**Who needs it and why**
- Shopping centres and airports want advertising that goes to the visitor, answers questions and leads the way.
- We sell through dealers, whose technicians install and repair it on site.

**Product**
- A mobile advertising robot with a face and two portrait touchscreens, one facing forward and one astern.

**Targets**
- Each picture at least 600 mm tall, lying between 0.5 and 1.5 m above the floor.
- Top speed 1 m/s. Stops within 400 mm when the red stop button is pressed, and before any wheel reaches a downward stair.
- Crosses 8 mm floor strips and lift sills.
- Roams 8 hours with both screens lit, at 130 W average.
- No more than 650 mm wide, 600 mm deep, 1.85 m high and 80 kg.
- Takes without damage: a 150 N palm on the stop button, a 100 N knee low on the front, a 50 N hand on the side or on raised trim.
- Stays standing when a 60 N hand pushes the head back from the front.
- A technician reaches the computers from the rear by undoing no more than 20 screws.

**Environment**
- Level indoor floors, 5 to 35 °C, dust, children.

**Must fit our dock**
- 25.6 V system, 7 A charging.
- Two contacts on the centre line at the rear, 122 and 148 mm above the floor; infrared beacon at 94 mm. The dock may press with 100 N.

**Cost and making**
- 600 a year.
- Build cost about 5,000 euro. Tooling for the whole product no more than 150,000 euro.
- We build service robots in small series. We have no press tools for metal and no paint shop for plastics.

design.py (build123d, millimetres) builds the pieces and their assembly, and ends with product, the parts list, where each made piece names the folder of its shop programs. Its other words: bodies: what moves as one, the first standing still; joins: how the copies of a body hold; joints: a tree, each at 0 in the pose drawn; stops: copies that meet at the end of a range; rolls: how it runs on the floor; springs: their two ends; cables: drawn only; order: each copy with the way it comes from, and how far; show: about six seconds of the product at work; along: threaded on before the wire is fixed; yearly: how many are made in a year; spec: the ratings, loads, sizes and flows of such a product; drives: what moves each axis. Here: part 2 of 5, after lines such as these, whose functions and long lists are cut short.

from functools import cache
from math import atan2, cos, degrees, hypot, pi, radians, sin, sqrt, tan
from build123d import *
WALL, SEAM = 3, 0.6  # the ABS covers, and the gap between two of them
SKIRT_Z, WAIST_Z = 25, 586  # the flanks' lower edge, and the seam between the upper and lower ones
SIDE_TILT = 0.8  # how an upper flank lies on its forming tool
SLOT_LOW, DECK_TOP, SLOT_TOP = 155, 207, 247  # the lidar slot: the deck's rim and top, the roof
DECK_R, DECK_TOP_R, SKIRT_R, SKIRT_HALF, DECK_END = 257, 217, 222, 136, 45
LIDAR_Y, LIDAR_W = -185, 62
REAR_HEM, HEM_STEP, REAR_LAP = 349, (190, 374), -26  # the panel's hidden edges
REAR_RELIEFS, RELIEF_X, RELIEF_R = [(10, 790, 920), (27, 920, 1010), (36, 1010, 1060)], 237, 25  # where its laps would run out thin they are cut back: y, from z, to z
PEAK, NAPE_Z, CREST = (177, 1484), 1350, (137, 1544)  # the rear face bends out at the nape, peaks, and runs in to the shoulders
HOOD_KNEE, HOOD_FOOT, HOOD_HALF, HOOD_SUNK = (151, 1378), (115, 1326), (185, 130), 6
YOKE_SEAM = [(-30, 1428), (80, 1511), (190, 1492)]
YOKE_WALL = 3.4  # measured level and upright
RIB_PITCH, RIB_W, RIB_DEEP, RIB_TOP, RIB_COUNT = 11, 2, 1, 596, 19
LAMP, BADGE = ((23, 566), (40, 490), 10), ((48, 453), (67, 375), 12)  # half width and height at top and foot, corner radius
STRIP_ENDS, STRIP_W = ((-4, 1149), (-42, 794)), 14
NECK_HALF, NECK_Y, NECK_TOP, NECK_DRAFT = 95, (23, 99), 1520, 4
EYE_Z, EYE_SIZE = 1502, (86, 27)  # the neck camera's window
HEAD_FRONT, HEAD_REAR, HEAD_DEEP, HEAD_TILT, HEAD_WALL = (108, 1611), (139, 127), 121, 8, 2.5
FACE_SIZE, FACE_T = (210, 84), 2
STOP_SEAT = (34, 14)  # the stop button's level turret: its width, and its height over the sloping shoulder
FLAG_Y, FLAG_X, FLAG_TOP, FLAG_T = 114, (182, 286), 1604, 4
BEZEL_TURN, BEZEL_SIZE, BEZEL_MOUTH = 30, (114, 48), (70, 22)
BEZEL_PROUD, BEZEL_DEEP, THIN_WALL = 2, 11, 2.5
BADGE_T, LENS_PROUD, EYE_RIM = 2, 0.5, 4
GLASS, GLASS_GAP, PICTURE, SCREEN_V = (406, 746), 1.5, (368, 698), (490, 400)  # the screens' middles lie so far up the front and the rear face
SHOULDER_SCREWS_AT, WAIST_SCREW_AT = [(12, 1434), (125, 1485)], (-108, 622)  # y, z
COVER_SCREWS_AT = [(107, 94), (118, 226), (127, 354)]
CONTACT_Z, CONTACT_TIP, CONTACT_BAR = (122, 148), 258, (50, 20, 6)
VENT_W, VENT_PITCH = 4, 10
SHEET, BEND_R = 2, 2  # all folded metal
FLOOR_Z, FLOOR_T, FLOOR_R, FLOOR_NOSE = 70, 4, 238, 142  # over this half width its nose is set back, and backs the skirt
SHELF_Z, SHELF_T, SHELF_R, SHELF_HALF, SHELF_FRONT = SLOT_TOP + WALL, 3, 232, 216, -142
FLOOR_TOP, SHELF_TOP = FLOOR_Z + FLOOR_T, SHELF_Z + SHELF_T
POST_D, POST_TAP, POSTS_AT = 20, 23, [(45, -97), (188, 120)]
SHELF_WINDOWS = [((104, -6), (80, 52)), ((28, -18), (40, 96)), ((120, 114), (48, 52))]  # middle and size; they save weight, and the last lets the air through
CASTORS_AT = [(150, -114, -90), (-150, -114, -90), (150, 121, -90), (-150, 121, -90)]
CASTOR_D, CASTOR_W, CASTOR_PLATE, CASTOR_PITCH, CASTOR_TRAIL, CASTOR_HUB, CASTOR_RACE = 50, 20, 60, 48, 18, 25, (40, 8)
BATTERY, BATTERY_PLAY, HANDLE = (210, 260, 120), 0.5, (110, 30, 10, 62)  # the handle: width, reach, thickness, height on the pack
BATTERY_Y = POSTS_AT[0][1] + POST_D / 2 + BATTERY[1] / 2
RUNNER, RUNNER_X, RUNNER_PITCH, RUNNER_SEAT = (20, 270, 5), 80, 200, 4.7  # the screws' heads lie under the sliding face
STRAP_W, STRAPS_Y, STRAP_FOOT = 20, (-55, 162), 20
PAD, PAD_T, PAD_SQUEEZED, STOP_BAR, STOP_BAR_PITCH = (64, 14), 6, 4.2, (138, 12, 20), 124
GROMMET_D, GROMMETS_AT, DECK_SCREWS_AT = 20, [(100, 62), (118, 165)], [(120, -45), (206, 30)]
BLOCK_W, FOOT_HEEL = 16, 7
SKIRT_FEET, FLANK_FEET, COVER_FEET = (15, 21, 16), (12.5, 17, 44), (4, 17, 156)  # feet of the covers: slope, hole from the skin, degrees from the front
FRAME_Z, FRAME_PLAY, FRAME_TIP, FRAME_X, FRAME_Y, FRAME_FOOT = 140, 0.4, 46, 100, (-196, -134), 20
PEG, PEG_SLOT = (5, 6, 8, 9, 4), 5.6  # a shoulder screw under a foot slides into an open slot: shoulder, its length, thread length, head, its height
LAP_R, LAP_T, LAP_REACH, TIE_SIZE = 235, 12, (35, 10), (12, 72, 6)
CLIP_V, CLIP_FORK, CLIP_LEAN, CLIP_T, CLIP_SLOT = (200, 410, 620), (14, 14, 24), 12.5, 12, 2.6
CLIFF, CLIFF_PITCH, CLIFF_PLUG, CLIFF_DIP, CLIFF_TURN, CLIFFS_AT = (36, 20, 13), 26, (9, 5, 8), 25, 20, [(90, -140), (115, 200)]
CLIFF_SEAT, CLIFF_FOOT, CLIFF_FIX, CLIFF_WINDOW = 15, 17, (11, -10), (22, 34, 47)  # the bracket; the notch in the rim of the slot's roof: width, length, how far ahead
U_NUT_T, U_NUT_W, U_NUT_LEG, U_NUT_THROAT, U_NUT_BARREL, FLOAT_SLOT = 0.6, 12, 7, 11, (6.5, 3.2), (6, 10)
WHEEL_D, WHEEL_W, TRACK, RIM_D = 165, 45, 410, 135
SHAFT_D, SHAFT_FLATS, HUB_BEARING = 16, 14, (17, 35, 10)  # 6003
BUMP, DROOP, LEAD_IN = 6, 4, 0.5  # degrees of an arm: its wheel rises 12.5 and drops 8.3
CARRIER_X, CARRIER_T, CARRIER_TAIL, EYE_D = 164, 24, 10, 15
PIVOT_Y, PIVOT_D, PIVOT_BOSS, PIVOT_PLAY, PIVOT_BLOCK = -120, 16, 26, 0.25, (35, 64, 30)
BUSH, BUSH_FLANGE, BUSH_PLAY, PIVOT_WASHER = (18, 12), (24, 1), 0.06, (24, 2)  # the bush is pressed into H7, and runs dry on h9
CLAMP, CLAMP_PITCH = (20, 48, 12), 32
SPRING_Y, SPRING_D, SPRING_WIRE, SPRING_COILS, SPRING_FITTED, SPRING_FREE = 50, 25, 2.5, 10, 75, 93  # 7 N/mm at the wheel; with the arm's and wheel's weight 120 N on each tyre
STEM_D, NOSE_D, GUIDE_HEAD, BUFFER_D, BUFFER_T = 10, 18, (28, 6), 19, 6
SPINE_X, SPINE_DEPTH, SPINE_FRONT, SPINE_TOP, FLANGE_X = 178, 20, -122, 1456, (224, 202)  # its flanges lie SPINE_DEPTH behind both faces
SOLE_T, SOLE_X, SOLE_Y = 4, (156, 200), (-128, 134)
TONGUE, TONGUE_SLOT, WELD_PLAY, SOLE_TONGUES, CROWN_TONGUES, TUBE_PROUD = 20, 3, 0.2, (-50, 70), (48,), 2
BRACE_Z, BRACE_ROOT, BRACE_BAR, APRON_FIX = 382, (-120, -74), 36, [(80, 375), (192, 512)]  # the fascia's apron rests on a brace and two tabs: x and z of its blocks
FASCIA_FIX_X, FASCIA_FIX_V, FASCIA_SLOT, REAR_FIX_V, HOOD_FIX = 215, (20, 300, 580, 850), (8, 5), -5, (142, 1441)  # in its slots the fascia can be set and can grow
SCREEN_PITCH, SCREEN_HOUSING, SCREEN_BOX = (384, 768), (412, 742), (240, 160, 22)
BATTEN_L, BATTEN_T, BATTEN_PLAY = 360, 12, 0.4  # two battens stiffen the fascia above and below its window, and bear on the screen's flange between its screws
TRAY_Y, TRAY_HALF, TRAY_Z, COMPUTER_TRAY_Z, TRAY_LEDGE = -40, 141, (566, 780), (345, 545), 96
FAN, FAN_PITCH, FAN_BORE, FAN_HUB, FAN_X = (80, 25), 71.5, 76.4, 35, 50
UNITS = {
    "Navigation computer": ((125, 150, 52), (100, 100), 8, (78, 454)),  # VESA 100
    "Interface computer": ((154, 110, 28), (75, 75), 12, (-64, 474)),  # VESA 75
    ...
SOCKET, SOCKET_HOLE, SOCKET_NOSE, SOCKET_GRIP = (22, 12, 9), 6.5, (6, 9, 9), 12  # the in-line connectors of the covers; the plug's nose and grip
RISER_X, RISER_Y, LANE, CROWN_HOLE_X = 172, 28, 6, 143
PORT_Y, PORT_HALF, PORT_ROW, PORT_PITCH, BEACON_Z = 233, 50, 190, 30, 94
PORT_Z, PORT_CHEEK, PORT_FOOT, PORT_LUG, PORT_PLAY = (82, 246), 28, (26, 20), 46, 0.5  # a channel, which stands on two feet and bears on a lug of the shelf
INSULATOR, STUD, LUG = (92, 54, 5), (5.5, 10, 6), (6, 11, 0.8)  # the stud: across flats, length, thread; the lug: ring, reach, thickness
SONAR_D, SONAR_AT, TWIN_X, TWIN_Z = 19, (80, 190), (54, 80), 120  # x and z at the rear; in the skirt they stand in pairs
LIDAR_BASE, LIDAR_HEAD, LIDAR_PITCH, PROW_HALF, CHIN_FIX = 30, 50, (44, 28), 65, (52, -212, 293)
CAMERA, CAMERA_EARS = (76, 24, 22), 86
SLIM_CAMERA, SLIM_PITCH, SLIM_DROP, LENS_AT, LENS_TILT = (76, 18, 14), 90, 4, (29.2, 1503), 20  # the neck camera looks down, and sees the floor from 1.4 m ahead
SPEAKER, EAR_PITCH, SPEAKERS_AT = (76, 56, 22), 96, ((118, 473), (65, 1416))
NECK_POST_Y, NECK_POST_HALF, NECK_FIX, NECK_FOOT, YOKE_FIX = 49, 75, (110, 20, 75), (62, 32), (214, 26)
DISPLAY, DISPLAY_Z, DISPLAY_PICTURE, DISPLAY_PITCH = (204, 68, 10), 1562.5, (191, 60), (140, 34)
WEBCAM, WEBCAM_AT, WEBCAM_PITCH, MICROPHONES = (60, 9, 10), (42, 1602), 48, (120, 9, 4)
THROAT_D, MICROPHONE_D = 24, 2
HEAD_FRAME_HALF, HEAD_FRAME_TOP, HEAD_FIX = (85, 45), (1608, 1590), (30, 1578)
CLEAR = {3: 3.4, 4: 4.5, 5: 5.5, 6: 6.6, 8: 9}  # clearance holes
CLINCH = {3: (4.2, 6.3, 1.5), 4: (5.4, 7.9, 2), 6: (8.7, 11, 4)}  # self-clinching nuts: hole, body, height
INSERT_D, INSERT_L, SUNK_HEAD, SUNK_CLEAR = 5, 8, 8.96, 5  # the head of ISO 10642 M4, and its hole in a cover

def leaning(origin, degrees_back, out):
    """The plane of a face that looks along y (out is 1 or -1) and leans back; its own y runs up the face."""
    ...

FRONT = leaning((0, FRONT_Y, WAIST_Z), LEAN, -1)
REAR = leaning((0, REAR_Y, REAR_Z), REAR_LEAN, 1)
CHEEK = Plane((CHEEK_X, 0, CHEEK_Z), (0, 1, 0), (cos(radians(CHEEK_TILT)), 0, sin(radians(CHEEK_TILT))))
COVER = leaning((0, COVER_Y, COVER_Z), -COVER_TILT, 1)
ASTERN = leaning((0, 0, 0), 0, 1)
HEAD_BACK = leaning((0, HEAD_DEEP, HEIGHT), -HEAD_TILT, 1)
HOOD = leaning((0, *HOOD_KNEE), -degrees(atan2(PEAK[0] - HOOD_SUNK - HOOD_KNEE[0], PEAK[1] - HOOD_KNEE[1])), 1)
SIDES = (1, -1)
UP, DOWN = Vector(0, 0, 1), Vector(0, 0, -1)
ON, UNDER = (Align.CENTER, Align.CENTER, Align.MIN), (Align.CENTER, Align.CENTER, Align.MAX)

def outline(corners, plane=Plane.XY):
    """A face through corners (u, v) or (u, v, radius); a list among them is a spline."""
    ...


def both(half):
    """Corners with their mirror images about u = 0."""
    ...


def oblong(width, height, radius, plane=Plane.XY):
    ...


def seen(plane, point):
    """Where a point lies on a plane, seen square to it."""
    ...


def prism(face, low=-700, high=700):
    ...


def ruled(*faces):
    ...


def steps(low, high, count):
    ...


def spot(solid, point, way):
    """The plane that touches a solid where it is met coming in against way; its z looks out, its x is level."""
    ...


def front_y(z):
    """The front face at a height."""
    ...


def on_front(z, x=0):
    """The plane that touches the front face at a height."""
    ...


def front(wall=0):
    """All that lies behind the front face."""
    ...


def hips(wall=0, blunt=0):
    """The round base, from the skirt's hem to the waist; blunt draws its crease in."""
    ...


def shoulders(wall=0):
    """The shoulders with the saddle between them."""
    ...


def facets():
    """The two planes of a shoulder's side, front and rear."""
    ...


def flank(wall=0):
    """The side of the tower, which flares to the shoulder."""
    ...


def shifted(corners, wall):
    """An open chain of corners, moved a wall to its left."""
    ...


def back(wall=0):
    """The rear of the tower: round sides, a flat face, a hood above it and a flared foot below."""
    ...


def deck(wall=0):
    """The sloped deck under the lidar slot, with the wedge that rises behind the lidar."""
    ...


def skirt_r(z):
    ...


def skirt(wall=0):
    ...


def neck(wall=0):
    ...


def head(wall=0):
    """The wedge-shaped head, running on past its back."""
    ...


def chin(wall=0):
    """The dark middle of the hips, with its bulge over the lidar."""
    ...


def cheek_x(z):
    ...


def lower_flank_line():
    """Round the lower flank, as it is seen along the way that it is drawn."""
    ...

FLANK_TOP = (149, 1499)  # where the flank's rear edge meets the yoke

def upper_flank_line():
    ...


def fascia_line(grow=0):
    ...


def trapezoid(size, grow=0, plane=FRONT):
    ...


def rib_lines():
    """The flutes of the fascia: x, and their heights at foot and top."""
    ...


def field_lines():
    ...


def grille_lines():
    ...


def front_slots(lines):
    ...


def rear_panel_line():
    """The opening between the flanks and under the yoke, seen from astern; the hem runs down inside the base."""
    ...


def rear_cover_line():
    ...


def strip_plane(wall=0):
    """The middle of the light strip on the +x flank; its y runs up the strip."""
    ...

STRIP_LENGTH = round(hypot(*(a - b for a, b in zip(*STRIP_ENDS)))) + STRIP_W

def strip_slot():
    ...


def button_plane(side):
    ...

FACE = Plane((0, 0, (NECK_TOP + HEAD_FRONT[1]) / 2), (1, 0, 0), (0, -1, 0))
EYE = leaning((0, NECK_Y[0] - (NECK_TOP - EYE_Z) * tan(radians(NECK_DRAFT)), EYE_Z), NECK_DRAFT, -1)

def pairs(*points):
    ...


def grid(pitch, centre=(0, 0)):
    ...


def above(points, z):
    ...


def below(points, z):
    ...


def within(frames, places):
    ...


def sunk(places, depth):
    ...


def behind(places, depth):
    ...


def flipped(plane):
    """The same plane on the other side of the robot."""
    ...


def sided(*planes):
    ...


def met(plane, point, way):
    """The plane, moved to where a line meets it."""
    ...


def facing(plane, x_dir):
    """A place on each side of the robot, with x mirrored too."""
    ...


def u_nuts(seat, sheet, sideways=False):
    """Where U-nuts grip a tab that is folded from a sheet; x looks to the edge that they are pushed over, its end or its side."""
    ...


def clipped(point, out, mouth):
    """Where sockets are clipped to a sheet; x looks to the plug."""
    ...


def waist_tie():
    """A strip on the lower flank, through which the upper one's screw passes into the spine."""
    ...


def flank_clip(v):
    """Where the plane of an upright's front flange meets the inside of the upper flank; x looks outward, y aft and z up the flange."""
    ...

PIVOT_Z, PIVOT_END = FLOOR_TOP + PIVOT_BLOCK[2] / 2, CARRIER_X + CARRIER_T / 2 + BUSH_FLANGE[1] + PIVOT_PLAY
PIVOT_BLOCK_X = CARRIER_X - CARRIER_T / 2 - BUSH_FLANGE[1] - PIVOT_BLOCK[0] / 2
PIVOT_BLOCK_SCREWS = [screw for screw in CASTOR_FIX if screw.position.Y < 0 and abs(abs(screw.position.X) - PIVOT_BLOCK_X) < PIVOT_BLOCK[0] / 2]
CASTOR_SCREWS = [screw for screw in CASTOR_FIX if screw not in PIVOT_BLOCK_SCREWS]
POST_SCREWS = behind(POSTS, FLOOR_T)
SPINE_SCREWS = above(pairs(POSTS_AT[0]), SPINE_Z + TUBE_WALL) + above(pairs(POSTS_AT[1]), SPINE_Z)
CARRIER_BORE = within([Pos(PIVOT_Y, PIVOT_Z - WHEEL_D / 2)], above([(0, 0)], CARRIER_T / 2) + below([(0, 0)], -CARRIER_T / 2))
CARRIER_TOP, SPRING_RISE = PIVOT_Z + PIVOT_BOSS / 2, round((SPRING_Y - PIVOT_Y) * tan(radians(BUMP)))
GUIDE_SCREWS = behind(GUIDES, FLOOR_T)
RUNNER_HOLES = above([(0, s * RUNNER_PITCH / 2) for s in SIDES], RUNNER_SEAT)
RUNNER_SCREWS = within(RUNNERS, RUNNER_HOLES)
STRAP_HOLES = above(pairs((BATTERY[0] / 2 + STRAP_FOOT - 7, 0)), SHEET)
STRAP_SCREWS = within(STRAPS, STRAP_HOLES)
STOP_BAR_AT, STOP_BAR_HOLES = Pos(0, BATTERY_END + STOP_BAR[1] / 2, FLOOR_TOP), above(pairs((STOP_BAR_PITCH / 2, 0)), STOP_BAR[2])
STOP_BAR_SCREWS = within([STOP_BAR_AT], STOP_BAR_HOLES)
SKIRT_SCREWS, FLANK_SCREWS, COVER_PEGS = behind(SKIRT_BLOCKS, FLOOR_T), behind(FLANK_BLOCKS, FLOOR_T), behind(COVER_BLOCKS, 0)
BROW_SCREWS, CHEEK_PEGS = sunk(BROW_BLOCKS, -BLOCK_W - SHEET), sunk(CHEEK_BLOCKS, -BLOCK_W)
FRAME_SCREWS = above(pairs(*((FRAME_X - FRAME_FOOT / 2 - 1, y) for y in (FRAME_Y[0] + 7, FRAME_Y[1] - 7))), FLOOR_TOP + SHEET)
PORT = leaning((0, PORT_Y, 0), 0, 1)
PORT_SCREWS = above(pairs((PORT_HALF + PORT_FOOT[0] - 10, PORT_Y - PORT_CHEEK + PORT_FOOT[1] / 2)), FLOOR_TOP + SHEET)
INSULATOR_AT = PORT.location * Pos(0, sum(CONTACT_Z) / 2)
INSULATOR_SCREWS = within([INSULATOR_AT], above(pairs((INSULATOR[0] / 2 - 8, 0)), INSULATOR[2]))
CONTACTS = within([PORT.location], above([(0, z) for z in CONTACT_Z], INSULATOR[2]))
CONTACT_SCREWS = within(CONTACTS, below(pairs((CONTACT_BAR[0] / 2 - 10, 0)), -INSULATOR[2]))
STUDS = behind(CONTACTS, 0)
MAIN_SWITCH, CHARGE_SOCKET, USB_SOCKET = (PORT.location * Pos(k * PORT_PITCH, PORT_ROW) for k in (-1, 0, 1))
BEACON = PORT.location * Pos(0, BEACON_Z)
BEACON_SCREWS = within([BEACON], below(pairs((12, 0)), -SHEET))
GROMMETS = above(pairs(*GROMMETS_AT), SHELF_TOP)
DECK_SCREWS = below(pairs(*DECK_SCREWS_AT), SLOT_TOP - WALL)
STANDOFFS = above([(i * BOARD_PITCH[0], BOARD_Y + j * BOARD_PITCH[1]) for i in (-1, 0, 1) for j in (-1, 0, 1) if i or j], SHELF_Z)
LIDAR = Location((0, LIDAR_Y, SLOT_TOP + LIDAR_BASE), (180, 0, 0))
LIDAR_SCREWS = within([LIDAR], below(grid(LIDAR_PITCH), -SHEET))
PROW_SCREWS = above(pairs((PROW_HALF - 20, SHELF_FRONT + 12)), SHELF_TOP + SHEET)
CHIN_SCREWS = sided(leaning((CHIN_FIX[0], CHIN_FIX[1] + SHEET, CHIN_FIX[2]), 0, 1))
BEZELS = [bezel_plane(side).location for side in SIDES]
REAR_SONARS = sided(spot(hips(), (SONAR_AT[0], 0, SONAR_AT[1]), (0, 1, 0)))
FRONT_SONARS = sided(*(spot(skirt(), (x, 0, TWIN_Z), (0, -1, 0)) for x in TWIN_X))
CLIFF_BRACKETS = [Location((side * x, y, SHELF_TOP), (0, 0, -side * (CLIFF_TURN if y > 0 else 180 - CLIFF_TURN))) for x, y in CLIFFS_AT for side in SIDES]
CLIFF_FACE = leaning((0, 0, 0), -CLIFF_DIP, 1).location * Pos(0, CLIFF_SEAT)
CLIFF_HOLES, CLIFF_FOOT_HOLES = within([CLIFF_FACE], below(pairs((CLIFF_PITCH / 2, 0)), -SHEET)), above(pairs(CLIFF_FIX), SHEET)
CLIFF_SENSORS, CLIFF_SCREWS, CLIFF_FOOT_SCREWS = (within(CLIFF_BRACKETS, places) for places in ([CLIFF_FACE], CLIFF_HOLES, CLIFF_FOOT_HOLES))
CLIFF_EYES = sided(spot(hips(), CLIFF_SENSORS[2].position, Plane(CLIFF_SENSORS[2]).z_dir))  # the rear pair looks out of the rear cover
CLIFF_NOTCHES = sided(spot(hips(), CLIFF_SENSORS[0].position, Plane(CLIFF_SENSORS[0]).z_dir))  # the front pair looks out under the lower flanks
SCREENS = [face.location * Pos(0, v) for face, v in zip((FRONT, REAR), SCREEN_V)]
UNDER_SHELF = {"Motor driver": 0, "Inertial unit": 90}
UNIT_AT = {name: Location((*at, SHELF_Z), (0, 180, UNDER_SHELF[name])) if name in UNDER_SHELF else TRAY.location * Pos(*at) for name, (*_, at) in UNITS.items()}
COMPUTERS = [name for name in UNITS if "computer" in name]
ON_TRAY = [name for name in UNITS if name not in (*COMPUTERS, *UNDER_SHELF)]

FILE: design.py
COMPUTER_SCREWS, TRAY_UNIT_SCREWS, SHELF_UNIT_SCREWS = ([p for name in names for p in within([UNIT_AT[name]], below(grid(UNITS[name][1]), -t))]
                                                        for names, t in ((COMPUTERS, SHEET), (ON_TRAY, SHEET), (UNDER_SHELF, SHELF_T)))
FANS = [Location((x, y, TRAY_Z[1] + FAN[1]), (180, 0, 0)) for x, y in pairs((FAN_X, TRAY_Y + TRAY_LEDGE / 2 + 3))]
FAN_SCREWS = within(FANS, below(grid((FAN_PITCH,) * 2), 0))

BLOCK_H, SPACER_H = SPINE_DEPTH - WALL, SPINE_DEPTH - WALL - U_NUT_T
FASCIA_BLOCKS = within([FRONT.location], below(pairs(*((FASCIA_FIX_X, v) for v in FASCIA_FIX_V)), -SPINE_DEPTH))
FASCIA_SCREWS = sunk(FASCIA_BLOCKS, -SHEET)
BATTEN_H = BLOCK_H - SHEET - BATTEN_PLAY
BATTENS = within(SCREENS[:1], [Location((0, side * SCREEN_PITCH[1] / 2, -WALL - BATTEN_H / 2), (90, 0, 0)) for side in SIDES])
APRON_BLOCKS = behind(sided(*(on_front(z, x) for x, z in APRON_FIX)), SPINE_DEPTH)
APRON_SCREWS = sunk(APRON_BLOCKS, -SHEET)
REAR_SCREWS = within([REAR.location], above(pairs((SCREEN_PITCH[0] / 2, REAR_FIX_V)), 0))
HOOD_SCREWS = sided(met(HOOD, (HOOD_FIX[0], 0, HOOD_FIX[1]), (0, 1, 0)))
FRONT_SPEAKERS = sided(on_front(SPEAKERS_AT[0][1], SPEAKERS_AT[0][0]))
REAR_SPEAKERS = sided(met(HOOD, (SPEAKERS_AT[1][0], 0, SPEAKERS_AT[1][1]), (0, 1, 0)))
LAMP_AT = on_front((LAMP[0][1] + LAMP[1][1]) / 2)
BADGE_AT = on_front((BADGE[0][1] + BADGE[1][1]) / 2)
FRONT_EAR_BLOCKS, REAR_EAR_BLOCKS = (within(frames, below(pairs((EAR_PITCH / 2, 0)), -SPINE_DEPTH)) for frames in ([*FRONT_SPEAKERS, LAMP_AT.location], REAR_SPEAKERS))
FRONT_EAR_SCREWS, REAR_EAR_SCREWS = sunk(FRONT_EAR_BLOCKS, -SHEET), sunk(REAR_EAR_BLOCKS, -SHEET)
SHOULDER_SCREWS = sided(*(met(facet, (0, *at), (1, 0, 0)) for facet, at in zip(facets(), SHOULDER_SCREWS_AT)))
TIES = sided(waist_tie())
WAIST_SCREWS = sunk(TIES, -WALL - 0.4)
COVER_SCREWS = sided(*(spot(hips(), (0, *at), (1, 0, 0)) for at in COVER_SCREWS_AT))
LAPS = [p * Location((0, 0, -WALL - 0.1), (0, 0, 180 * (k % 2))) for k, p in enumerate(COVER_SCREWS)]
STRIPS = sided(strip_plane(WALL))
# The spine's tabs and flanges take the waist screws, the top screws of the rear cover, the shoulder screws and the lower screws of the rear panel.
WAIST_SEATS, LAP_SEATS = u_nuts(sunk(TIES, TIE_SIZE[2])[0], FRONT.z_dir), u_nuts(sunk(LAPS, LAP_T)[-2], -REAR.z_dir)
SHOULDER_SEATS = [seat for screw, sheet in zip(sunk(SHOULDER_SCREWS[::2], WALL), (UP, DOWN)) for seat in u_nuts(screw, sheet, True)]
REAR_SEATS = facing(Plane(REAR_SCREWS[1]).offset(-SPINE_DEPTH), Vector(1, 0, 0))
FLANK_CLIPS = [place for clip in map(flank_clip, CLIP_V) for place in (clip.location, Plane(flipped(clip).origin, (-1, 0, 0), -clip.z_dir).location)]

CROWN_TOP = SPINE_TOP + SHEET
CROWN_GROMMETS = above(pairs((CROWN_HOLE_X, NECK_FIX[2])), CROWN_TOP)
YOKE_SCREWS = below(pairs(YOKE_FIX), SPINE_TOP)
NECK_FOOT_SCREWS = above(pairs(NECK_FOOT), CROWN_TOP + SHEET)
NECK_SCREWS = below(grid(NECK_FIX[:2], (0, NECK_FIX[2])), NECK_TOP - WALL - SHEET)
NECK_CAMERA = leaning((0, *LENS_AT), -LENS_TILT, -1).location
NECK_CAMERA_SCREWS = within([NECK_CAMERA], above(pairs((SLIM_PITCH / 2, -SLIM_DROP)), SHEET - SLIM_CAMERA[2]))
NECK_CAMERA_LEAD = NECK_CAMERA * Pos(0, -SLIM_DROP, -SLIM_CAMERA[2])
STOP_BUTTON, WAKE_BUTTON = Pos(*button_plane(1).origin) * Pos(0, 0, STOP_SEAT[1]), button_plane(-1).location
THROAT = Pos(0, NECK_FIX[2], NECK_TOP)  # the head's cables pass here
YOKE_HOLES = [(THROAT, THROAT_D), (STOP_BUTTON, 16.5), (WAKE_BUTTON, 22.5)]
HEAD_FLOOR, HEAD_FRAME_Y = NECK_TOP + HEAD_WALL, FACE_T + HEAD_WALL + 1 + DISPLAY[2]
DISPLAY_AT = leaning((0, HEAD_FRAME_Y, DISPLAY_Z), 0, -1).location
WEBCAMS = sided(leaning((WEBCAM_AT[0], HEAD_FRAME_Y, WEBCAM_AT[1]), 0, -1))
FACE_SCREWS = within([DISPLAY_AT], below(grid(DISPLAY_PITCH), -SHEET)) + within(WEBCAMS, below(pairs((WEBCAM_PITCH / 2, 0)), -SHEET))
HEAD_SCREWS = sided(met(HEAD_BACK, (HEAD_FIX[0], 0, HEAD_FIX[1]), (0, 1, 0)))
MICROPHONES_AT = Pos(0, HEAD_FRAME_Y - 1 - MICROPHONES[1] / 2, HEAD_FLOOR)
MICROPHONE_PORTS = within([MICROPHONES_AT], below(pairs((16, 0), (48, 0)), -HEAD_WALL))
WHIP_AT, PATCH_AT = Pos(-205, 105, CROWN_TOP), met(HOOD, (0, 0, 1460), (0, 1, 0)).location * Location((0, 0, -WALL), (180, 0, 0))

# Each cover's leads end in plugs, and their sockets are clipped to the steel beside it.
SKIRT_SOCKETS = clipped((FRAME_X - SHEET, FRAME_Y[1] - 14, TWIN_Z), (-1, 0, 0), DOWN)
STERN_SOCKETS = clipped((PORT_HALF, PORT_Y - PORT_CHEEK + 12, PORT_ROW + 10), (1, 0, 0), DOWN)
FASCIA_SOCKETS = clipped((SPINE_X, TRAY_Y - 18, 555), (-1, 0, 0), UP) + clipped((SPINE_X, TRAY_Y - 36, 555), (-1, 0, 0), UP)[:1]
STRIP_SOCKETS = clipped((SPINE_X + SHEET, -45, 890), (1, 0, 0), DOWN)
HOOD_SOCKETS, PATCH_SOCKETS = clipped((100, NECK_FIX[2], SPINE_TOP), DOWN, (0, 1, 0)), clipped((0, 115, SPINE_TOP), DOWN, (1, 0, 0))[:1]
MOUTH = Location((SOCKET[0] / 2, 0, SOCKET[2] / 2), (0, 90, 0))
SKIRT_PLUGS, STERN_PLUGS, FASCIA_PLUGS, STRIP_PLUGS, HOOD_PLUGS, PATCH_PLUGS = (within(sockets, [MOUTH]) for sockets in (SKIRT_SOCKETS, STERN_SOCKETS, FASCIA_SOCKETS, STRIP_SOCKETS, HOOD_SOCKETS, PATCH_SOCKETS))

# The frames that the formed and moulded covers are drawn from.
SIDE, AHEAD = Plane((0, 0, WAIST_Z), (0, 1, 0), (cos(radians(SIDE_TILT)), 0, sin(radians(SIDE_TILT)))), Plane.XZ
HOOD_PULL = leaning((0, 0, NECK_TOP), -1, -1)
YOKE_PULL = Plane.XY.offset(CROWN_TOP)
DECK_PULL = Plane.XY.offset(SLOT_LOW)


# ---- Features ----
def drill(places, d, depth=8):
    with Locations(*places):
        Hole(d / 2, depth)


def lead_in(places, d):
    with Locations(*places):
        Cone(d / 2, d / 2 + LEAD_IN, LEAD_IN, align=UNDER, mode=Mode.SUBTRACT)


def countersink(places, d=SUNK_CLEAR, over=0.2):
    """Holes for sunk screws; the cone runs out so far above the head."""
    head = SUNK_HEAD / 2
    tool = Solid.revolve(outline([(0, -8), (d / 2, -8), (d / 2, d / 2 - head), (head + over, over), (0, over)], Plane.XZ), 360, Axis.Z)
    add([place * tool for place in places], mode=Mode.SUBTRACT)


def slots(places, width, length):
    """Round-ended slots through sheet."""
    extrude([oblong(width, length, min(width, length) / 2, Plane(place)) for place in places], 2 * SHEET, both=True, mode=Mode.SUBTRACT)


def turn(profile, mode=Mode.ADD):
    """Revolves corners (radius, z) about z."""
    revolve(outline(profile, Plane.XZ), Axis.Z, mode=mode)


def pad(width, length, radius, low, high, mode=Mode.ADD):
    add(prism(oblong(width, length, radius), low, high), mode=mode)


def fold(corners, plane, low, high):
    """Folded sheet: the corners run along one face, and the metal lies to their left."""
    points = [Vector(*c) for c in corners]
    lefts = [(b - a).cross(c - b).Z > 0 for a, b, c in zip(points, points[1:], points[2:])]
    face = lambda run, flip: [run[0], *((*c, BEND_R + SHEET * (left != flip)) for c, left in zip(run[1:], lefts)), run[-1]]
    add(prism(outline(face(corners, False) + face(shifted(corners, SHEET), True)[::-1], plane), low, high))


def tab(sheet, face, low, high, reach, root=14):
    """A flange from one plane onto another, both outer faces; it runs on by reach past the second one's origin."""
    along = face.z_dir.cross(sheet.z_dir).normalized()
    leg = face.z_dir.cross(along)
    plane = Plane(met(sheet, face.origin, leg).origin, along.cross(sheet.z_dir), along)
    fold([seen(plane, face.origin + leg * reach), (0, 0), (root, 0)], plane, low, high)


def laid(part, plane):
    """A piece in the frame that it is drawn from."""
    with BuildPart() as piece:
        add(plane.location.inverse() * part)
    return piece.part


def mirrored(part):
    with BuildPart() as piece:
        add(part.mirror(Plane.YZ))
    return piece.part


# ---- The covers: vacuum-formed ABS, trimmed on the router ----
def screen_window(screen):
    return prism(oblong(GLASS[0] + 2 * GLASS_GAP, GLASS[1] + 2 * GLASS_GAP, 7 + GLASS_GAP, Plane(screen)), -20, 20)


def make_fascia():
    with BuildSketch(FRONT) as groove:
        for a, b in field_lines():
            SlotCenterPoint((a + b) / 2, b, RIB_W)
    with BuildPart() as fascia:
        add(front())
        add(prism(fascia_line()), mode=Mode.INTERSECT)
        add(front(WALL), mode=Mode.SUBTRACT)
        add([screen_window(SCREENS[0]), prism(trapezoid(LAMP, 0.3))], mode=Mode.SUBTRACT)
        add(Compound(front_slots(rib_lines())).cut(front(RIB_DEEP)), mode=Mode.SUBTRACT)
        add(prism(groove.sketch.face(), -50, 150).cut(front(RIB_DEEP)), mode=Mode.SUBTRACT)
        add(front_slots(grille_lines()), mode=Mode.SUBTRACT)
    return laid(fascia.part, FRONT)


@cache
def make_left_lower_flank():
    with BuildPart() as shell:
        add(hips())
        add(hips(WALL), mode=Mode.SUBTRACT)
        add(prism(lower_flank_line(), 0, 300), mode=Mode.INTERSECT)
        drill(CLIFF_NOTCHES[:1], SONAR_D)
    return laid(shell.part, CHEEK)


def make_right_lower_flank():
    return mirrored(make_left_lower_flank())

@cache
def make_left_upper_flank():
    with BuildPart() as shell:
        add(flank())
        add(prism(upper_flank_line(), 200, 400), mode=Mode.INTERSECT)
        add(flank(WALL), mode=Mode.SUBTRACT)
        add(prism(strip_slot()), mode=Mode.SUBTRACT)
        countersink([*SHOULDER_SCREWS[::2], WAIST_SCREWS[0]])
    return laid(shell.part, SIDE)


def make_right_upper_flank():
    return mirrored(make_left_upper_flank())


def hood_vents():
    """Slots beside and under the hood, and before its speakers: both ends of each, seen from astern."""
    gills = [((HOOD_HALF[1] + 17, HOOD_KNEE[1] + 14), (HOOD_HALF[0] - 11, PEAK[1] - 34))]
    under = [((x, HOOD_FOOT[1] + 12), (x, HOOD_KNEE[1] - 12)) for x in range(VENT_PITCH // 2, HOOD_HALF[1] - 20, VENT_PITCH)]
    x, z = SPEAKERS_AT[1]
    voice = [((x + k * VENT_PITCH, z - 20), (x + k * VENT_PITCH, z + 20)) for k in range(-3, 4)]
    return [[(side * x, z) for x, z in ends] for ends in gills + under + voice for side in SIDES]


def rear_panel_trimmed():  # its screen, vents and screws
    with BuildSketch(ASTERN) as vents:
        for a, b in (map(Vector, ends) for ends in hood_vents()):
            SlotCenterPoint((a + b) / 2, b, VENT_W)
    with BuildPart() as shell:
        add(back())
        add(prism(rear_panel_line(), REAR_LAP, 300), mode=Mode.INTERSECT)
        split(bisect_by=Plane.XY.offset(REAR_HEM))
        add(screen_window(SCREENS[1]), mode=Mode.SUBTRACT)
        add(back(WALL), mode=Mode.SUBTRACT)
        extrude(vents.sketch, 200, mode=Mode.SUBTRACT)
        drill(REAR_SCREWS + HOOD_SCREWS, CLEAR[4])
    return shell.part


def make_rear_panel():
    with BuildPart() as shell:
        add(rear_panel_trimmed())
        for y, low, high in REAR_RELIEFS:
            with BuildSketch(Plane.XZ.offset(-y)) as relief, Locations(*pairs((RELIEF_X + RELIEF_R, (low + high) / 2))):
                SlotCenterToCenter(high - low, 2 * RELIEF_R, rotation=90)
            extrude(relief.sketch, y - REAR_LAP + 1, mode=Mode.SUBTRACT)
    return laid(shell.part, ASTERN)


def make_rear_cover():
    opening = lambda z, *size: prism(oblong(*size, COVER.shift_origin(met(COVER, spot(hips(WALL / 2), (0, 0, z), (0, 1, 0)).origin, COVER.z_dir).origin)))
    with BuildPart() as shell:
        add(hips())
        add(prism(rear_cover_line(), 0, 300), mode=Mode.INTERSECT)
        add(hips(WALL), mode=Mode.SUBTRACT)
        add([opening(z, CONTACT_BAR[0] + 4, CONTACT_BAR[2] + 2.5, 3.5) for z in CONTACT_Z], mode=Mode.SUBTRACT)
        add([opening(PORT_ROW, 3 * PORT_PITCH + 4, 32, 8), opening(BEACON_Z, 20, 10, 4)], mode=Mode.SUBTRACT)  # service and docking windows
        countersink(COVER_SCREWS)
        drill(REAR_SONARS + CLIFF_EYES, SONAR_D)
    return laid(shell.part, COVER)


def make_deck():
    def pocket(bezel):
        rim = oblong(CAMERA_EARS + 14, BEZEL_MOUTH[1] + 12, 12, Plane(bezel)).outer_wire()
        on_slope = [spot(deck(WALL / 2), rim @ (k / 24), Plane(bezel).z_dir).origin for k in range(24)]
        return prism(Face(Wire([Edge.make_spline([Vector(p.X, p.Y) for p in on_slope], periodic=True)])))
    with BuildPart() as shell:
        add(deck())
        add(deck(WALL), mode=Mode.SUBTRACT)
        with Locations((0, DECK_END, SLOT_LOW)):
            Box(2 * (DECK_R + WALL), 400, 100, align=(Align.CENTER, Align.MAX, Align.MIN), mode=Mode.INTERSECT)
        add([pocket(bezel) for bezel in BEZELS], mode=Mode.SUBTRACT)
        with Locations((0, LIDAR_Y - 3)):
            pad(LIDAR_W + 2, LIDAR_W + 8, 4, 0, DECK_TOP + 1, Mode.SUBTRACT)
        drill(above(pairs(POSTS_AT[0]), SLOT_TOP), POST_D + 2)
        drill(DECK_SCREWS, CLEAR[4])
    return laid(shell.part, DECK_PULL)


def make_skirt():
    with BuildPart() as shell:
        add(skirt())
        add(skirt(WALL), mode=Mode.SUBTRACT)
        with Locations((0, 0, SKIRT_Z)):
            Box(2 * SKIRT_HALF, 300, SLOT_LOW - SKIRT_Z - SEAM, align=(Align.CENTER, Align.MAX, Align.MIN), mode=Mode.INTERSECT)
        drill(FRONT_SONARS, SONAR_D)
    return laid(shell.part, AHEAD)


# ---- Mouldings ----
@cache
def yoke(wall=0):
    """Shoulders and neck; the outer body ends at the rear panel's crest."""
    body = shoulders(wall).fuse(neck(min(wall, WALL))) & front(min(wall, WALL))
    crest, edge = Vector(283, *CREST), Vector(288, *FLANK_TOP)
    corner = Plane(edge, z_dir=(Vector(248, FLANK_TOP[0] + 18, FLANK_TOP[1]) - edge).cross(crest - edge))
    for plane in [] if wall else [leaning((0, *CREST), degrees(atan2(PEAK[0] - CREST[0], CREST[1] - PEAK[1])), 1), corner, flipped(corner)]:
        body = body.split(plane, Keep.BOTTOM)
    return body


def boss(place, d, length):
    """A drafted post that runs from its seat into the work, and its hole for an insert."""
    grow = length * tan(radians(0.6))
    plane = Plane(place * Rot(180, 0, 0))
    return Solid.make_cone(d / 2, d / 2 + grow, length, plane), Solid.make_cone(INSERT_D / 2, INSERT_D / 2 - grow, length, plane)


FLAG_TONGUE = (FLAG_X[0] + 10, FLAG_X[1] - 28)


def flag_socket(grow, low, draft):
    return Pos(sum(FLAG_TONGUE) / 2, FLAG_Y, CREST[1]) * drafted(FLAG_TONGUE[1] - FLAG_TONGUE[0] + 2 * grow + 0.4, FLAG_T + 2 * grow, grow + 0.1, low, 3, draft)


def stop_seat(wall=0):
    """The turret that holds the stop button level; wall gives the room inside."""
    radius, height = STOP_SEAT[0] / 2 - wall, 40
    return Solid.make_cone(radius + height * tan(radians(1)), radius, height, Plane(STOP_BUTTON * Pos(0, 0, -wall - height)))


def eye_opening():
    return prism(oblong(EYE_SIZE[0] - 16, EYE_SIZE[1] - 13, 6.9, leaning(EYE.origin, 0, -1)), -8, 8)


@cache
def yoke_moulding():
    posts = [boss(place, 9.5, 50) for place in sunk(YOKE_SCREWS, SHEET)]
    with BuildPart() as shell:
        add(yoke())
        add(yoke(YOKE_WALL), mode=Mode.SUBTRACT)
        with Locations((0, 0, SPINE_TOP - 1)):
            Box(400, 500, 100, align=UNDER, mode=Mode.SUBTRACT)
        add([prism(outline([*YOKE_SEAM, (190, 1380), (-30, 1380)], Plane.YZ), *sorted((side * 180, side * 320))) for side in SIDES], mode=Mode.SUBTRACT)
        add(prism(fascia_line(SEAM), -6, 20), mode=Mode.SUBTRACT)
        add([(post & yoke(WALL / 2)) - (hole & yoke(YOKE_WALL + 0.5)) for post, hole in posts])
        add(flag_socket(2.4, -15, -0.6) & yoke(WALL / 2))
        add(flag_socket(0.15, -17, 0.6), mode=Mode.SUBTRACT)
        add(stop_seat() - yoke(WALL / 2))
        add(stop_seat(YOKE_WALL), mode=Mode.SUBTRACT)
        add(eye_opening(), mode=Mode.SUBTRACT)
        drill(NECK_SCREWS, CLEAR[4])
    return shell.part


def make_yoke():
    with BuildPart() as shell:
        add(yoke_moulding())
        for place, d in YOKE_HOLES:
            drill([place], d)
    return laid(shell.part, YOKE_PULL)


@cache
def head_body():
    """The head with the recess for its face."""
    return head().cut(prism(oblong(FACE_SIZE[0] + 0.4, FACE_SIZE[1] + 0.4, 8.2, FACE), -FACE_T, 1))


@cache
def head_moulding():
    with BuildPart() as shell:
        add(head_body())
        add(head(HEAD_WALL), mode=Mode.SUBTRACT)
        split(bisect_by=HEAD_BACK, keep=Keep.BOTTOM)
        extrude(oblong(DISPLAY_PICTURE[0] + 2, DISPLAY_PICTURE[1] + 2, 2, Plane(DISPLAY_AT)), 20, mode=Mode.SUBTRACT)
        drill(sunk(WEBCAMS, -HEAD_FRAME_Y), 5)
    return shell.part


def make_head_hood():
    with BuildPart() as shell:
        add(head_moulding())
        drill(NECK_SCREWS, CLEAR[4], 10)
        drill([THROAT], THROAT_D)
        drill(MICROPHONE_PORTS, MICROPHONE_D, 4)
    return laid(shell.part, HOOD_PULL)


@cache
def chin_body():
    """The chin's outer body, between the cheeks and under the fascia."""
    section = lambda y, by: outline(both([(cheek_x(SLOT_TOP) - SEAM + by, SLOT_TOP - by), (cheek_x(360) - SEAM + by, 360)]), Plane.XZ.offset(-y))
    return chin() & ruled(section(-270, -0.8), section(-190, 0)) & prism(outline([(front_y(z) + SEAM, z) for z in (300, 360)] + [(-150, 360), (-150, 200), (front_y(300), 200)], Plane.YZ))


def make_chin():
    posts = [boss(place, 9, 40) for place in sunk(CHIN_SCREWS, SHEET)]
    with BuildPart() as shell:
        add(chin_body())
        add(chin(THIN_WALL), mode=Mode.SUBTRACT)
        add(prism(fascia_line(SEAM)), mode=Mode.SUBTRACT)
        add([(post & chin(THIN_WALL / 2)) - (hole & chin(THIN_WALL + 0.5)) for post, hole in posts])
    return laid(shell.part, AHEAD)


def drafted(width, length, radius, low, high, draft=1):
    """A rounded pad that narrows upward from its size at z = 0."""
    return ruled(*(oblong(width - 2 * by, length - 2 * by, radius - by, Plane.XY.offset(z)) for z in (low, high) for by in [z * tan(radians(draft))]))


def slope(wall):
    """The deck's cone, in the frame of a bezel."""
    lean = atan2(DECK_TOP - SLOT_LOW, DECK_R - DECK_TOP_R)
    radius = lambda z: DECK_R - (z - SLOT_LOW) / tan(lean) - wall / sin(lean)
    return BEZELS[0].inverse() * Solid.make_cone(radius(100), radius(260), 160, Plane((0, 0, 100), (0, 1, 0)))


def bezel_body():
    return drafted(*BEZEL_SIZE, 19, -20, 10, 6) & slope(-BEZEL_PROUD)


def bezel_mouth():
    return drafted(*BEZEL_MOUTH, BEZEL_MOUTH[1] / 2 - 1, -BEZEL_DEEP - 4, 10, -2)


def make_bezel():
    width, height = BEZEL_MOUTH
    with BuildPart() as bezel:
        add(bezel_body())
        add(slope(0), mode=Mode.SUBTRACT)
        add(drafted(width + 4, height + 4, height / 2 + 1, -BEZEL_DEEP, 10, -1) & slope(-BEZEL_PROUD / 2))
        seats = above(pairs((CAMERA_EARS / 2, 0)), -BEZEL_DEEP)
        add([Solid.make_cone(3, 3.2, 20, Plane(seat)) & slope(-BEZEL_PROUD / 2) for seat in seats])
        add(bezel_mouth(), mode=Mode.SUBTRACT)
        drill(seats, 2.3, 8.2)
    return bezel.part


def lens_side(grow):
    """The lens's outline with one degree of draft."""
    return ruled(*(trapezoid(LAMP, grow - height * tan(radians(1)), FRONT.offset(height)) for height in (-20, 20)))


def lens_body():
    return (lens_side(0) & front(-LENS_PROUD)).fuse(lens_side(4) & front(WALL))


def make_lamp_lens():
    with BuildPart() as lens:
        add(lens_body())
        add([front(WALL + 1.5), lens_side(-2) & front(THIN_WALL - LENS_PROUD)], mode=Mode.SUBTRACT)
    return laid(lens.part, FRONT)


# ---- Plastic sheet, cut by laser ----
def make_roof():
    rim = [spot(hips(WALL), (0, 0, SLOT_TOP), (sin(radians(a)), -cos(radians(a)), 0)).offset(-1.2).origin for a in steps(9.5, 100, 9)]
    with BuildPart() as roof:
        extrude(outline(both([(LIDAR_W / 2 + 1, LIDAR_Y + LIDAR_W / 2 + 1, 2), (LIDAR_W / 2 + 1, rim[0].Y), [(p.X, p.Y) for p in rim]])), WALL)
        drill(above(pairs(POSTS_AT[0]), 0), POST_D + 2)
        drill([Pos(p.position.X, p.position.Y) for p in DECK_SCREWS], 5)
        drill([Pos(p.position.X, p.position.Y) for p in PROW_SCREWS + CLIFF_FOOT_SCREWS[:4]], CLINCH[4][1] + 2)
        with Locations(*within(CLIFF_BRACKETS[:2], [Pos(0, CLIFF_WINDOW[2], -SHELF_TOP)])):
            pad(*CLIFF_WINDOW[:2], 5, 0, WALL, Mode.SUBTRACT)
    return roof.part


def make_head_back():
    with BuildPart() as back_plate:
        extrude(head(HEAD_WALL + 0.6).split(HEAD_BACK.offset(-WALL), Keep.BOTTOM).faces().sort_by(Axis.Y)[-1], WALL)
        drill(HEAD_SCREWS, CLEAR[4])
    return laid(back_plate.part, HEAD_BACK.offset(-WALL))


def make_face_window():
    with BuildPart() as window:
        pad(*FACE_SIZE, 8, 0, FACE_T)
    return window.part


def make_eye_rim():
    with BuildPart() as rim:
        with BuildSketch():
            SlotOverall(*EYE_SIZE)
            SlotOverall(*(size - 2 * EYE_RIM for size in EYE_SIZE), mode=Mode.SUBTRACT)
        extrude(amount=WALL)
    return rim.part


def make_eye_window():
    with BuildPart() as window:
        with BuildSketch():
            SlotOverall(*(size - 2 * EYE_RIM - 0.4 for size in EYE_SIZE))
        extrude(amount=FACE_T)
    return window.part


def make_badge():
    with BuildPart() as badge:
        extrude(trapezoid(BADGE, plane=BADGE_AT), BADGE_T)
    return laid(badge.part, BADGE_AT)


FLAG_AT = Plane.XZ.offset(-FLAG_Y - FLAG_T / 2)


def make_flag():
    (left, right), (near, far) = FLAG_X, FLAG_TONGUE
    seat = spot(yoke(), (near, FLAG_Y + FLAG_T / 2, 0), UP).origin.Z
    with BuildPart() as flag:
        extrude(outline([(left, seat), (near, seat), (near, seat - 12, 2), (far, seat - 12, 2), (far, seat), (right, seat, 1),
                         (right, FLAG_TOP, 10), (left + 44, FLAG_TOP, 12), (left, FLAG_TOP - 34, 6)]), FLAG_T)
    return flag.part


def make_diffuser():
    with BuildPart() as diffuser:
        with BuildSketch():
            SlotOverall(STRIP_LENGTH, STRIP_W, rotation=90)
        extrude(amount=WALL + 1)
    return diffuser.part


def make_insulator():
    with BuildPart() as plate:
        pad(*INSULATOR[:2], 4, 0, INSULATOR[2])
        drill(within([INSULATOR_AT.inverse()], INSULATOR_SCREWS), CLEAR[4])
        drill(within([INSULATOR_AT.inverse()], CONTACT_SCREWS), 3.6)
        drill(within([INSULATOR_AT.inverse()], STUDS), 8)
    return plate.part


def make_battery_runner():
    with BuildPart() as runner:
        pad(*RUNNER[:2], 4, 0, RUNNER[2])
        countersink(RUNNER_HOLES, CLEAR[4], 0.5)
    return runner.part


# ---- Blocks that are cemented inside the covers and take their screws; a bonding jig holds them by their holes ----
def block(height):
    with BuildPart() as piece:
        Box(BLOCK_W, BLOCK_W, height, align=UNDER)
        Hole(INSERT_D / 2)
    return piece.part


def make_block():
    return block(BLOCK_H)


def make_spacer():
    return block(SPACER_H)


def make_batten():
    with BuildPart() as batten:
        with BuildSketch():
            Rectangle(BATTEN_L, BATTEN_H)
        extrude(amount=BATTEN_T / 2, both=True)
    return batten.part


def foot(lean, hole, _):
    half = BLOCK_W / 2 * tan(radians(lean))
    with BuildPart() as piece:
        add(prism(outline([(-FOOT_HEEL, 0), (hole - half, 0), (hole + half, BLOCK_W), (-FOOT_HEEL, BLOCK_W)], Plane.YZ), -BLOCK_W / 2, BLOCK_W / 2))
        Hole(INSERT_D / 2)
    return piece.part


def make_skirt_foot():
    return foot(*SKIRT_FEET)


def make_flank_foot():
    return foot(*FLANK_FEET)


def make_cover_foot():
    return foot(*COVER_FEET)


def make_lap():
    with BuildPart() as lap:
        with Locations(((LAP_REACH[1] - LAP_REACH[0]) / 2, 0)):
            Box(sum(LAP_REACH), LAP_T, LAP_T, align=UNDER)
        with Locations((0, 0, -LAP_R)):
            Cylinder(LAP_R, 2 * LAP_T, rotation=(90, 0, 0), mode=Mode.INTERSECT)
        extrude(outline([(-LAP_REACH[0], -LAP_T / 2), (-LAP_REACH[0], -LAP_T), (-LAP_T, -LAP_T)], Plane.XZ), LAP_T, both=True, mode=Mode.SUBTRACT)  # it tapers past the tyre
        Hole(INSERT_D / 2)
    return lap.part


def make_tie():  # in its slot the lower flank moves apart from the upper one
    with BuildPart() as tie:
        with Locations((0, FLOAT_SLOT[1])):
            Box(*TIE_SIZE, align=(Align.CENTER, Align.MAX, Align.MAX))
        pad(SUNK_CLEAR, FLOAT_SLOT[1], SUNK_CLEAR / 2, -TIE_SIZE[2], 0, Mode.SUBTRACT)
    return tie.part


def make_flank_clip():
    (width, root, tip), lean = CLIP_FORK, tan(radians(CLIP_LEAN))
    prong = [(-tip, width / 2, 1), (-tip, CLIP_SLOT / 2 + 2), (4 - tip, CLIP_SLOT / 2), (-root, CLIP_SLOT / 2)]
    with BuildPart() as clip:
        extrude(outline([(2 * lean, 2), (width * lean, width), *prong, *((x, -y, *rest) for x, y, *rest in prong[::-1]), (-width / 2, -width / 2)]), CLIP_T / 2, both=True)
    return clip.part


# ---- The chassis ----
def behind_skirt(z):
    """The radius of a plate that backs the skirt, with its underside at this height."""
    return round(skirt_r(z) - WALL * hypot(1, skirt_r(1) - skirt_r(0)) - FRAME_PLAY, 1)


def peg_slots(pegs, out):
    """Open slots, which run the way that a cover comes off."""
    for peg, way in zip(pegs, out):
        at = Vector(peg.position.X, peg.position.Y)
        yield outline([(0, -PEG_SLOT / 2), (0, PEG_SLOT / 2), (-60, PEG_SLOT / 2, PEG_SLOT / 2), (-60, -PEG_SLOT / 2, PEG_SLOT / 2)], Plane(at + Vector(way) * (60 - PEG_SLOT / 2), way, UP))


def make_floor_plate():
    wheel_in, wheel_end, inside, jaw = (TRACK - WHEEL_W) / 2 - 4, WHEEL_D / 2 + 5, CARRIER_X - CARRIER_T / 2 - 4, SPRING_Y - 15
    half = [(inside - 36, 12, 8), (inside, 12, 4), (inside, jaw, 4), (wheel_in, jaw, 4), (wheel_in, wheel_end, 10), (FLOOR_R, wheel_end)]  # the motor's cable dips into the notch
    well = [(x, -y, *rest) for x, y, *rest in half[::-1]] + half
    with BuildPart() as plate:
        with BuildSketch(Plane.XY.offset(FLOOR_Z)):
            Circle(FLOOR_R)
            Rectangle(2 * FLOOR_NOSE, FLOOR_R, align=(Align.CENTER, Align.MAX), mode=Mode.SUBTRACT)
            Circle(behind_skirt(FLOOR_Z))
            for side in SIDES:
                add(outline([(side * x, *rest) for x, *rest in well]), mode=Mode.SUBTRACT)
            with Locations((0, BATTERY_Y)), GridLocations(22, 1, 5, 1):  # air comes in between the battery's runners
                SlotOverall(BATTERY[1] - 100, 10, rotation=90, mode=Mode.SUBTRACT)
            add(list(peg_slots(COVER_PEGS, [(0, 1, 0)] * 2)), mode=Mode.SUBTRACT)
        extrude(amount=FLOOR_T)
        drill(CASTOR_SCREWS, CLINCH[6][0])
        drill(POST_SCREWS, CLEAR[8])
        drill(GUIDE_SCREWS + PIVOT_BLOCK_SCREWS, CLEAR[6])
        drill(SKIRT_SCREWS + FLANK_SCREWS, CLEAR[4])
        drill(STRAP_SCREWS + FRAME_SCREWS + RUNNER_SCREWS, 4, 10)
        drill(PORT_SCREWS + STOP_BAR_SCREWS, 6, STOP_BAR[2] + FLOOR_T)
    return plate.part


def make_skirt_frame():
    radius, (ahead, aft), clear = behind_skirt(FRAME_Z - SHEET), FRAME_Y, FRAME_X + SHEET + BEND_R
    tip = Vector(0, -radius).rotate(Axis.Z, FRAME_TIP)
    leg = [(FRAME_X - FRAME_FOOT - SHEET, FLOOR_TOP), (FRAME_X, FLOOR_TOP), (FRAME_X, FRAME_Z - SHEET), (clear + 4, FRAME_Z - SHEET)]
    with BuildPart() as frame:
        with BuildSketch(Plane.XY.offset(FRAME_Z - SHEET)):
            Circle(radius)
            add(outline(both([(radius, -radius), (tip.X + 8, tip.Y - 5), (clear + 10, aft, 10), (clear, aft), (clear, ahead - 4, 1.5)])), mode=Mode.INTERSECT)
            add(list(peg_slots(CHEEK_PEGS, [(side, 0, 0) for side in SIDES])), mode=Mode.SUBTRACT)
        extrude(amount=SHEET)
        for side, span in zip(SIDES, ((-aft, -ahead), FRAME_Y)):
            fold(leg, Plane((0, 0, 0), (side, 0, 0), (0, -side, 0)), *span)
        drill(BROW_SCREWS + FRAME_SCREWS, CLEAR[4])
        drill(SKIRT_SOCKETS, SOCKET_HOLE, 4)
    return frame.part


def make_shelf():
    with BuildPart() as plate:
        with BuildSketch(Plane.XY.offset(SHELF_Z)):
            Circle(SHELF_R)
            with Locations((0, SHELF_R)):
                Rectangle(2 * PORT_LUG, 20)
            with Locations((0, SHELF_FRONT)):
                Rectangle(2 * SHELF_HALF, PORT_Y - SHEET - PORT_PLAY - SHELF_FRONT, align=(Align.CENTER, Align.MIN), mode=Mode.INTERSECT)
            for middle, size in SHELF_WINDOWS:
                with Locations(*pairs(middle)):
                    RectangleRounded(*size, 8, mode=Mode.SUBTRACT)
        extrude(amount=SHELF_T)
        drill(SPINE_SCREWS, CLEAR[8], 12)
        drill(GROMMETS, GROMMET_D)
        drill(STANDOFFS, CLINCH[3][0])
        drill(SHELF_UNIT_SCREWS, CLEAR[4])
        drill(SHELF_NUTS, CLINCH[4][0])
    return plate.part


POST_LENGTH = SHELF_Z - FLOOR_TOP


def bar_ends(length):
    return above([(0, 0)], length) + below([(0, 0)], 0)


def make_post():
    with BuildPart() as post:
        Cylinder(POST_D / 2, POST_LENGTH, align=ON)
        chamfer(post.edges().filter_by(GeomType.CIRCLE), LEAD_IN)
        drill(bar_ends(POST_LENGTH), 8, POST_TAP + 4)
        lead_in(bar_ends(POST_LENGTH), 8)
    return post.part


def make_pivot_shaft():  # bright bar, h9 as drawn; it keeps both arms, and so both wheels, parallel
    with BuildPart() as shaft:
        Cylinder(PIVOT_D / 2, 2 * PIVOT_END, align=ON)
        drill(bar_ends(2 * PIVOT_END), 8, POST_TAP + 2)
        lead_in(bar_ends(2 * PIVOT_END), 8)
    return shaft.part


PIVOT_BORE = [Location((side * PIVOT_BLOCK[0] / 2, PIVOT_Y - CASTORS_AT[1][1]), (0, 90 * side, 0)) for side in SIDES]
PIVOT_TAP, PIVOT_FIX = 13, [(CASTORS_AT[0][0] - CASTOR_PITCH / 2 - PIVOT_BLOCK_X, side * CASTOR_PITCH / 2) for side in SIDES]
PIVOT_TAPS = above(PIVOT_FIX, PIVOT_BLOCK[2] / 2) + below(PIVOT_FIX, -PIVOT_BLOCK[2] / 2)
PIVOT_SET, PIVOT_SET_TAP = Location((PIVOT_BLOCK[0] / 4, -PIVOT_BLOCK[1] / 2), (90, 0, 0)), PIVOT_BLOCK[1] / 2 + PIVOT_Y - CASTORS_AT[1][1]

def make_pivot_block():  # its screws are tightened with the shaft in both blocks, and a feeler gauge sets the arm's end play
    with BuildPart() as piece:
        Box(*PIVOT_BLOCK)
        drill(PIVOT_BORE[:1], PIVOT_D, PIVOT_BLOCK[0])
        lead_in(PIVOT_BORE, PIVOT_D)
        drill(PIVOT_TAPS, 6, PIVOT_TAP + 2)
        drill([PIVOT_SET], 6, PIVOT_SET_TAP)
    return piece.part


CARRIER_SEAT, CARRIER_TAP = 1 - SHAFT_FLATS / 2, 20
CARRIER_TAPS = [Location((s * CLAMP_PITCH / 2, CARRIER_SEAT), (90, 0, 0)) for s in SIDES]
CARRIER_EYE = Location((SPRING_Y + 1, CARRIER_TOP - WHEEL_D / 2), (-90, 0, 0))  # set aft, as it swings forward on the way up


def carrier_profile():
    """About the axle: the boss on the pivot, the waist over the castor's nuts, the jaw for the motor's shaft and the tail under the spring."""
    seat, jaw, roof, heel = CARRIER_SEAT, SHAFT_D / 2 + 0.05, SHAFT_FLATS / 2, CLAMP[1] / 2 + 3
    top, boss, tip = CARRIER_TOP - WHEEL_D / 2, PIVOT_BOSS / 2, SPRING_Y + SPRING_D / 2 + 3
    under, waist, tail = top - PIVOT_BOSS, top - PIVOT_BOSS + 7, top - CARRIER_TAIL
    return outline([(PIVOT_Y - boss, top, boss), (PIVOT_Y - boss, under, boss), (PIVOT_Y + 8, under, 10), (PIVOT_Y + 18, waist, 10), (-heel - 10, waist, 8), (-heel, seat, 4),
                    (-jaw, seat), (-jaw, roof, 3.5), (jaw, roof, 3.5), (jaw, seat), (heel, seat, 3), (heel + 7, tail, 5), (tip, tail, 2), (tip, top, 2)])


def make_wheel_carrier():
    with BuildPart() as carrier:
        extrude(carrier_profile(), CARRIER_T / 2, both=True)
        drill(CARRIER_BORE[:1], BUSH[0], CARRIER_T)
        lead_in(CARRIER_BORE, BUSH[0])
        drill(CARRIER_TAPS, 6, CARRIER_TAP)
        drill([CARRIER_EYE], EYE_D, CARRIER_TAIL)
    return carrier.part


def make_shaft_clamp():
    with BuildPart() as clamp:
        Box(*CLAMP, align=ON)
        with GridLocations(1, CLAMP_PITCH, 1, 2):
            Hole(CLEAR[6] / 2)
    return clamp.part


GUIDE_NOSE, GUIDE_SEAT, GUIDE_TAP = CARRIER_TOP + SPRING_RISE + BUFFER_T - FLOOR_TOP, CARRIER_TOP + SPRING_FITTED - FLOOR_TOP, 18
GUIDE_SIDE = [(STEM_D / 2 - LEAD_IN, 0), (STEM_D / 2, LEAD_IN), (STEM_D / 2, GUIDE_NOSE), (NOSE_D / 2 - 1, GUIDE_NOSE), (NOSE_D / 2, GUIDE_NOSE + 1),
              (NOSE_D / 2, GUIDE_SEAT), (GUIDE_HEAD[0] / 2, GUIDE_SEAT)]


def make_spring_guide():
    top = GUIDE_SEAT + GUIDE_HEAD[1]
    with BuildPart() as guide:
        turn([(0, 0), *GUIDE_SIDE, (GUIDE_HEAD[0] / 2, top), (0, top)])
        drill([Location()], 6, GUIDE_TAP)
        lead_in(below([(0, 0)], 0), 6)
    return guide.part


def make_spring():
    with BuildPart() as spring:
        Cylinder(SPRING_D / 2, SPRING_FITTED, align=ON)
        Hole(SPRING_D / 2 - SPRING_WIRE)
    return spring.part


def make_buffer():
    with BuildPart() as ring:
        Cylinder(BUFFER_D / 2, BUFFER_T, align=ON)
        Hole(STEM_D / 2 - 0.15)
    return ring.part


STRAP_H = RUNNER[2] + BATTERY[2] + BATTERY_PLAY


def make_battery_strap():
    wide = BATTERY[0] / 2 + BATTERY_PLAY
    with BuildPart() as strap:
        fold(both([(-BATTERY[0] / 2 - STRAP_FOOT, 0), (-wide, 0), (-wide, STRAP_H)]), Plane.XZ, -STRAP_W / 2, STRAP_W / 2)
        drill(STRAP_HOLES, CLEAR[4])
    return strap.part


def make_battery_pad():
    with BuildPart() as foam:
        pad(*PAD, 2, 0, PAD_T)
    return foam.part


def make_battery_stop():
    with BuildPart() as bar:
        Box(*STOP_BAR, align=ON)
        drill(STOP_BAR_HOLES, CLEAR[6], STOP_BAR[2])
    return bar.part


def make_port_bracket():
    ahead, (reach, width) = PORT_Y - PORT_CHEEK, PORT_FOOT
    leg = [(PORT_HALF - SHEET, PORT_Z[0] + 10), (PORT_HALF - SHEET, FLOOR_TOP), (PORT_HALF + reach, FLOOR_TOP)]
    with BuildPart() as bracket:
        fold(both([(PORT_HALF, ahead), (PORT_HALF, PORT_Y)]), Plane.XY, *PORT_Z)
        for side, span in zip(SIDES, ((-ahead - width, -ahead), (ahead, ahead + width))):
            fold(leg, Plane((0, 0, 0), (side, 0, 0), (0, -side, 0)), *span)
        extrude(outline(both([(PORT_LUG - 2, PORT_Z[1] - 10), (PORT_LUG - 2, SHELF_TOP, 2)]), PORT), -SHEET)
        slots(sunk(CONTACTS, INSULATOR[2]), CONTACT_BAR[0], 14)
        drill(STERN_SOCKETS, SOCKET_HOLE, 4)
        with Locations(MAIN_SWITCH):
            Box(19.2, 12.9, 8, mode=Mode.SUBTRACT)
        drill([CHARGE_SOCKET, USB_SOCKET], 16.2)
        drill([BEACON], 8)
        drill(BEACON_SCREWS, CLEAR[3])
        drill(PORT_SCREWS, CLEAR[6])
        drill(INSULATOR_SCREWS, CLINCH[4][0])
    return bracket.part


CONTACT_TAPS = below([(0, 0), *pairs((CONTACT_BAR[0] / 2 - 10, 0))], 0)


def make_contact():
    with BuildPart() as contact:
        Box(CONTACT_BAR[0], CONTACT_BAR[2], CONTACT_TIP - PORT_Y - INSULATOR[2], align=ON)
        drill(CONTACT_TAPS, 3, 10)
    return contact.part


def make_cliff_bracket():
    top = (CLIFF_FACE * Pos(0, CLIFF[1] / 2)).position
    with BuildPart() as bracket:
        fold([(-CLIFF_FOOT, 0), (0, 0), (top.Y, top.Z)], Plane.YZ, -CLIFF[0] / 2, CLIFF[0] / 2)
        drill(CLIFF_HOLES, CLEAR[3], 3)
        drill(CLIFF_FOOT_HOLES, CLEAR[4], 3)
        with Locations(CLIFF_FACE):
            pad(CLIFF_PLUG[0] + 3, CLIFF_PLUG[1] + 3, 1, -4, 4, Mode.SUBTRACT)
    return bracket.part


def make_lidar_bracket():
    riser, top = SHELF_FRONT - 6, SLOT_TOP + LIDAR_BASE
    with BuildPart() as bracket:
        fold([(CHIN_FIX[1], CHIN_FIX[2] + 9), (CHIN_FIX[1], top), (riser, top), (riser, SHELF_TOP), (SHELF_FRONT + 22, SHELF_TOP)], Plane.YZ, -PROW_HALF, PROW_HALF)
        drill(LIDAR_SCREWS, CLEAR[3], 4)
        drill(PROW_SCREWS + CHIN_SCREWS, CLEAR[4], 4)
        drill([LIDAR], 16, 4)
    return bracket.part


# ---- The spine: MIG-welded steel ----
def tongue_slots(along, z):
    """Their inner sides locate the uprights."""
    with Locations(*above(pairs(*((SPINE_X - WELD_PLAY + TONGUE_SLOT / 2, y) for y in along)), z)):
        Box(TONGUE_SLOT, TONGUE + 2 * WELD_PLAY, 4 * SOLE_T, mode=Mode.SUBTRACT)
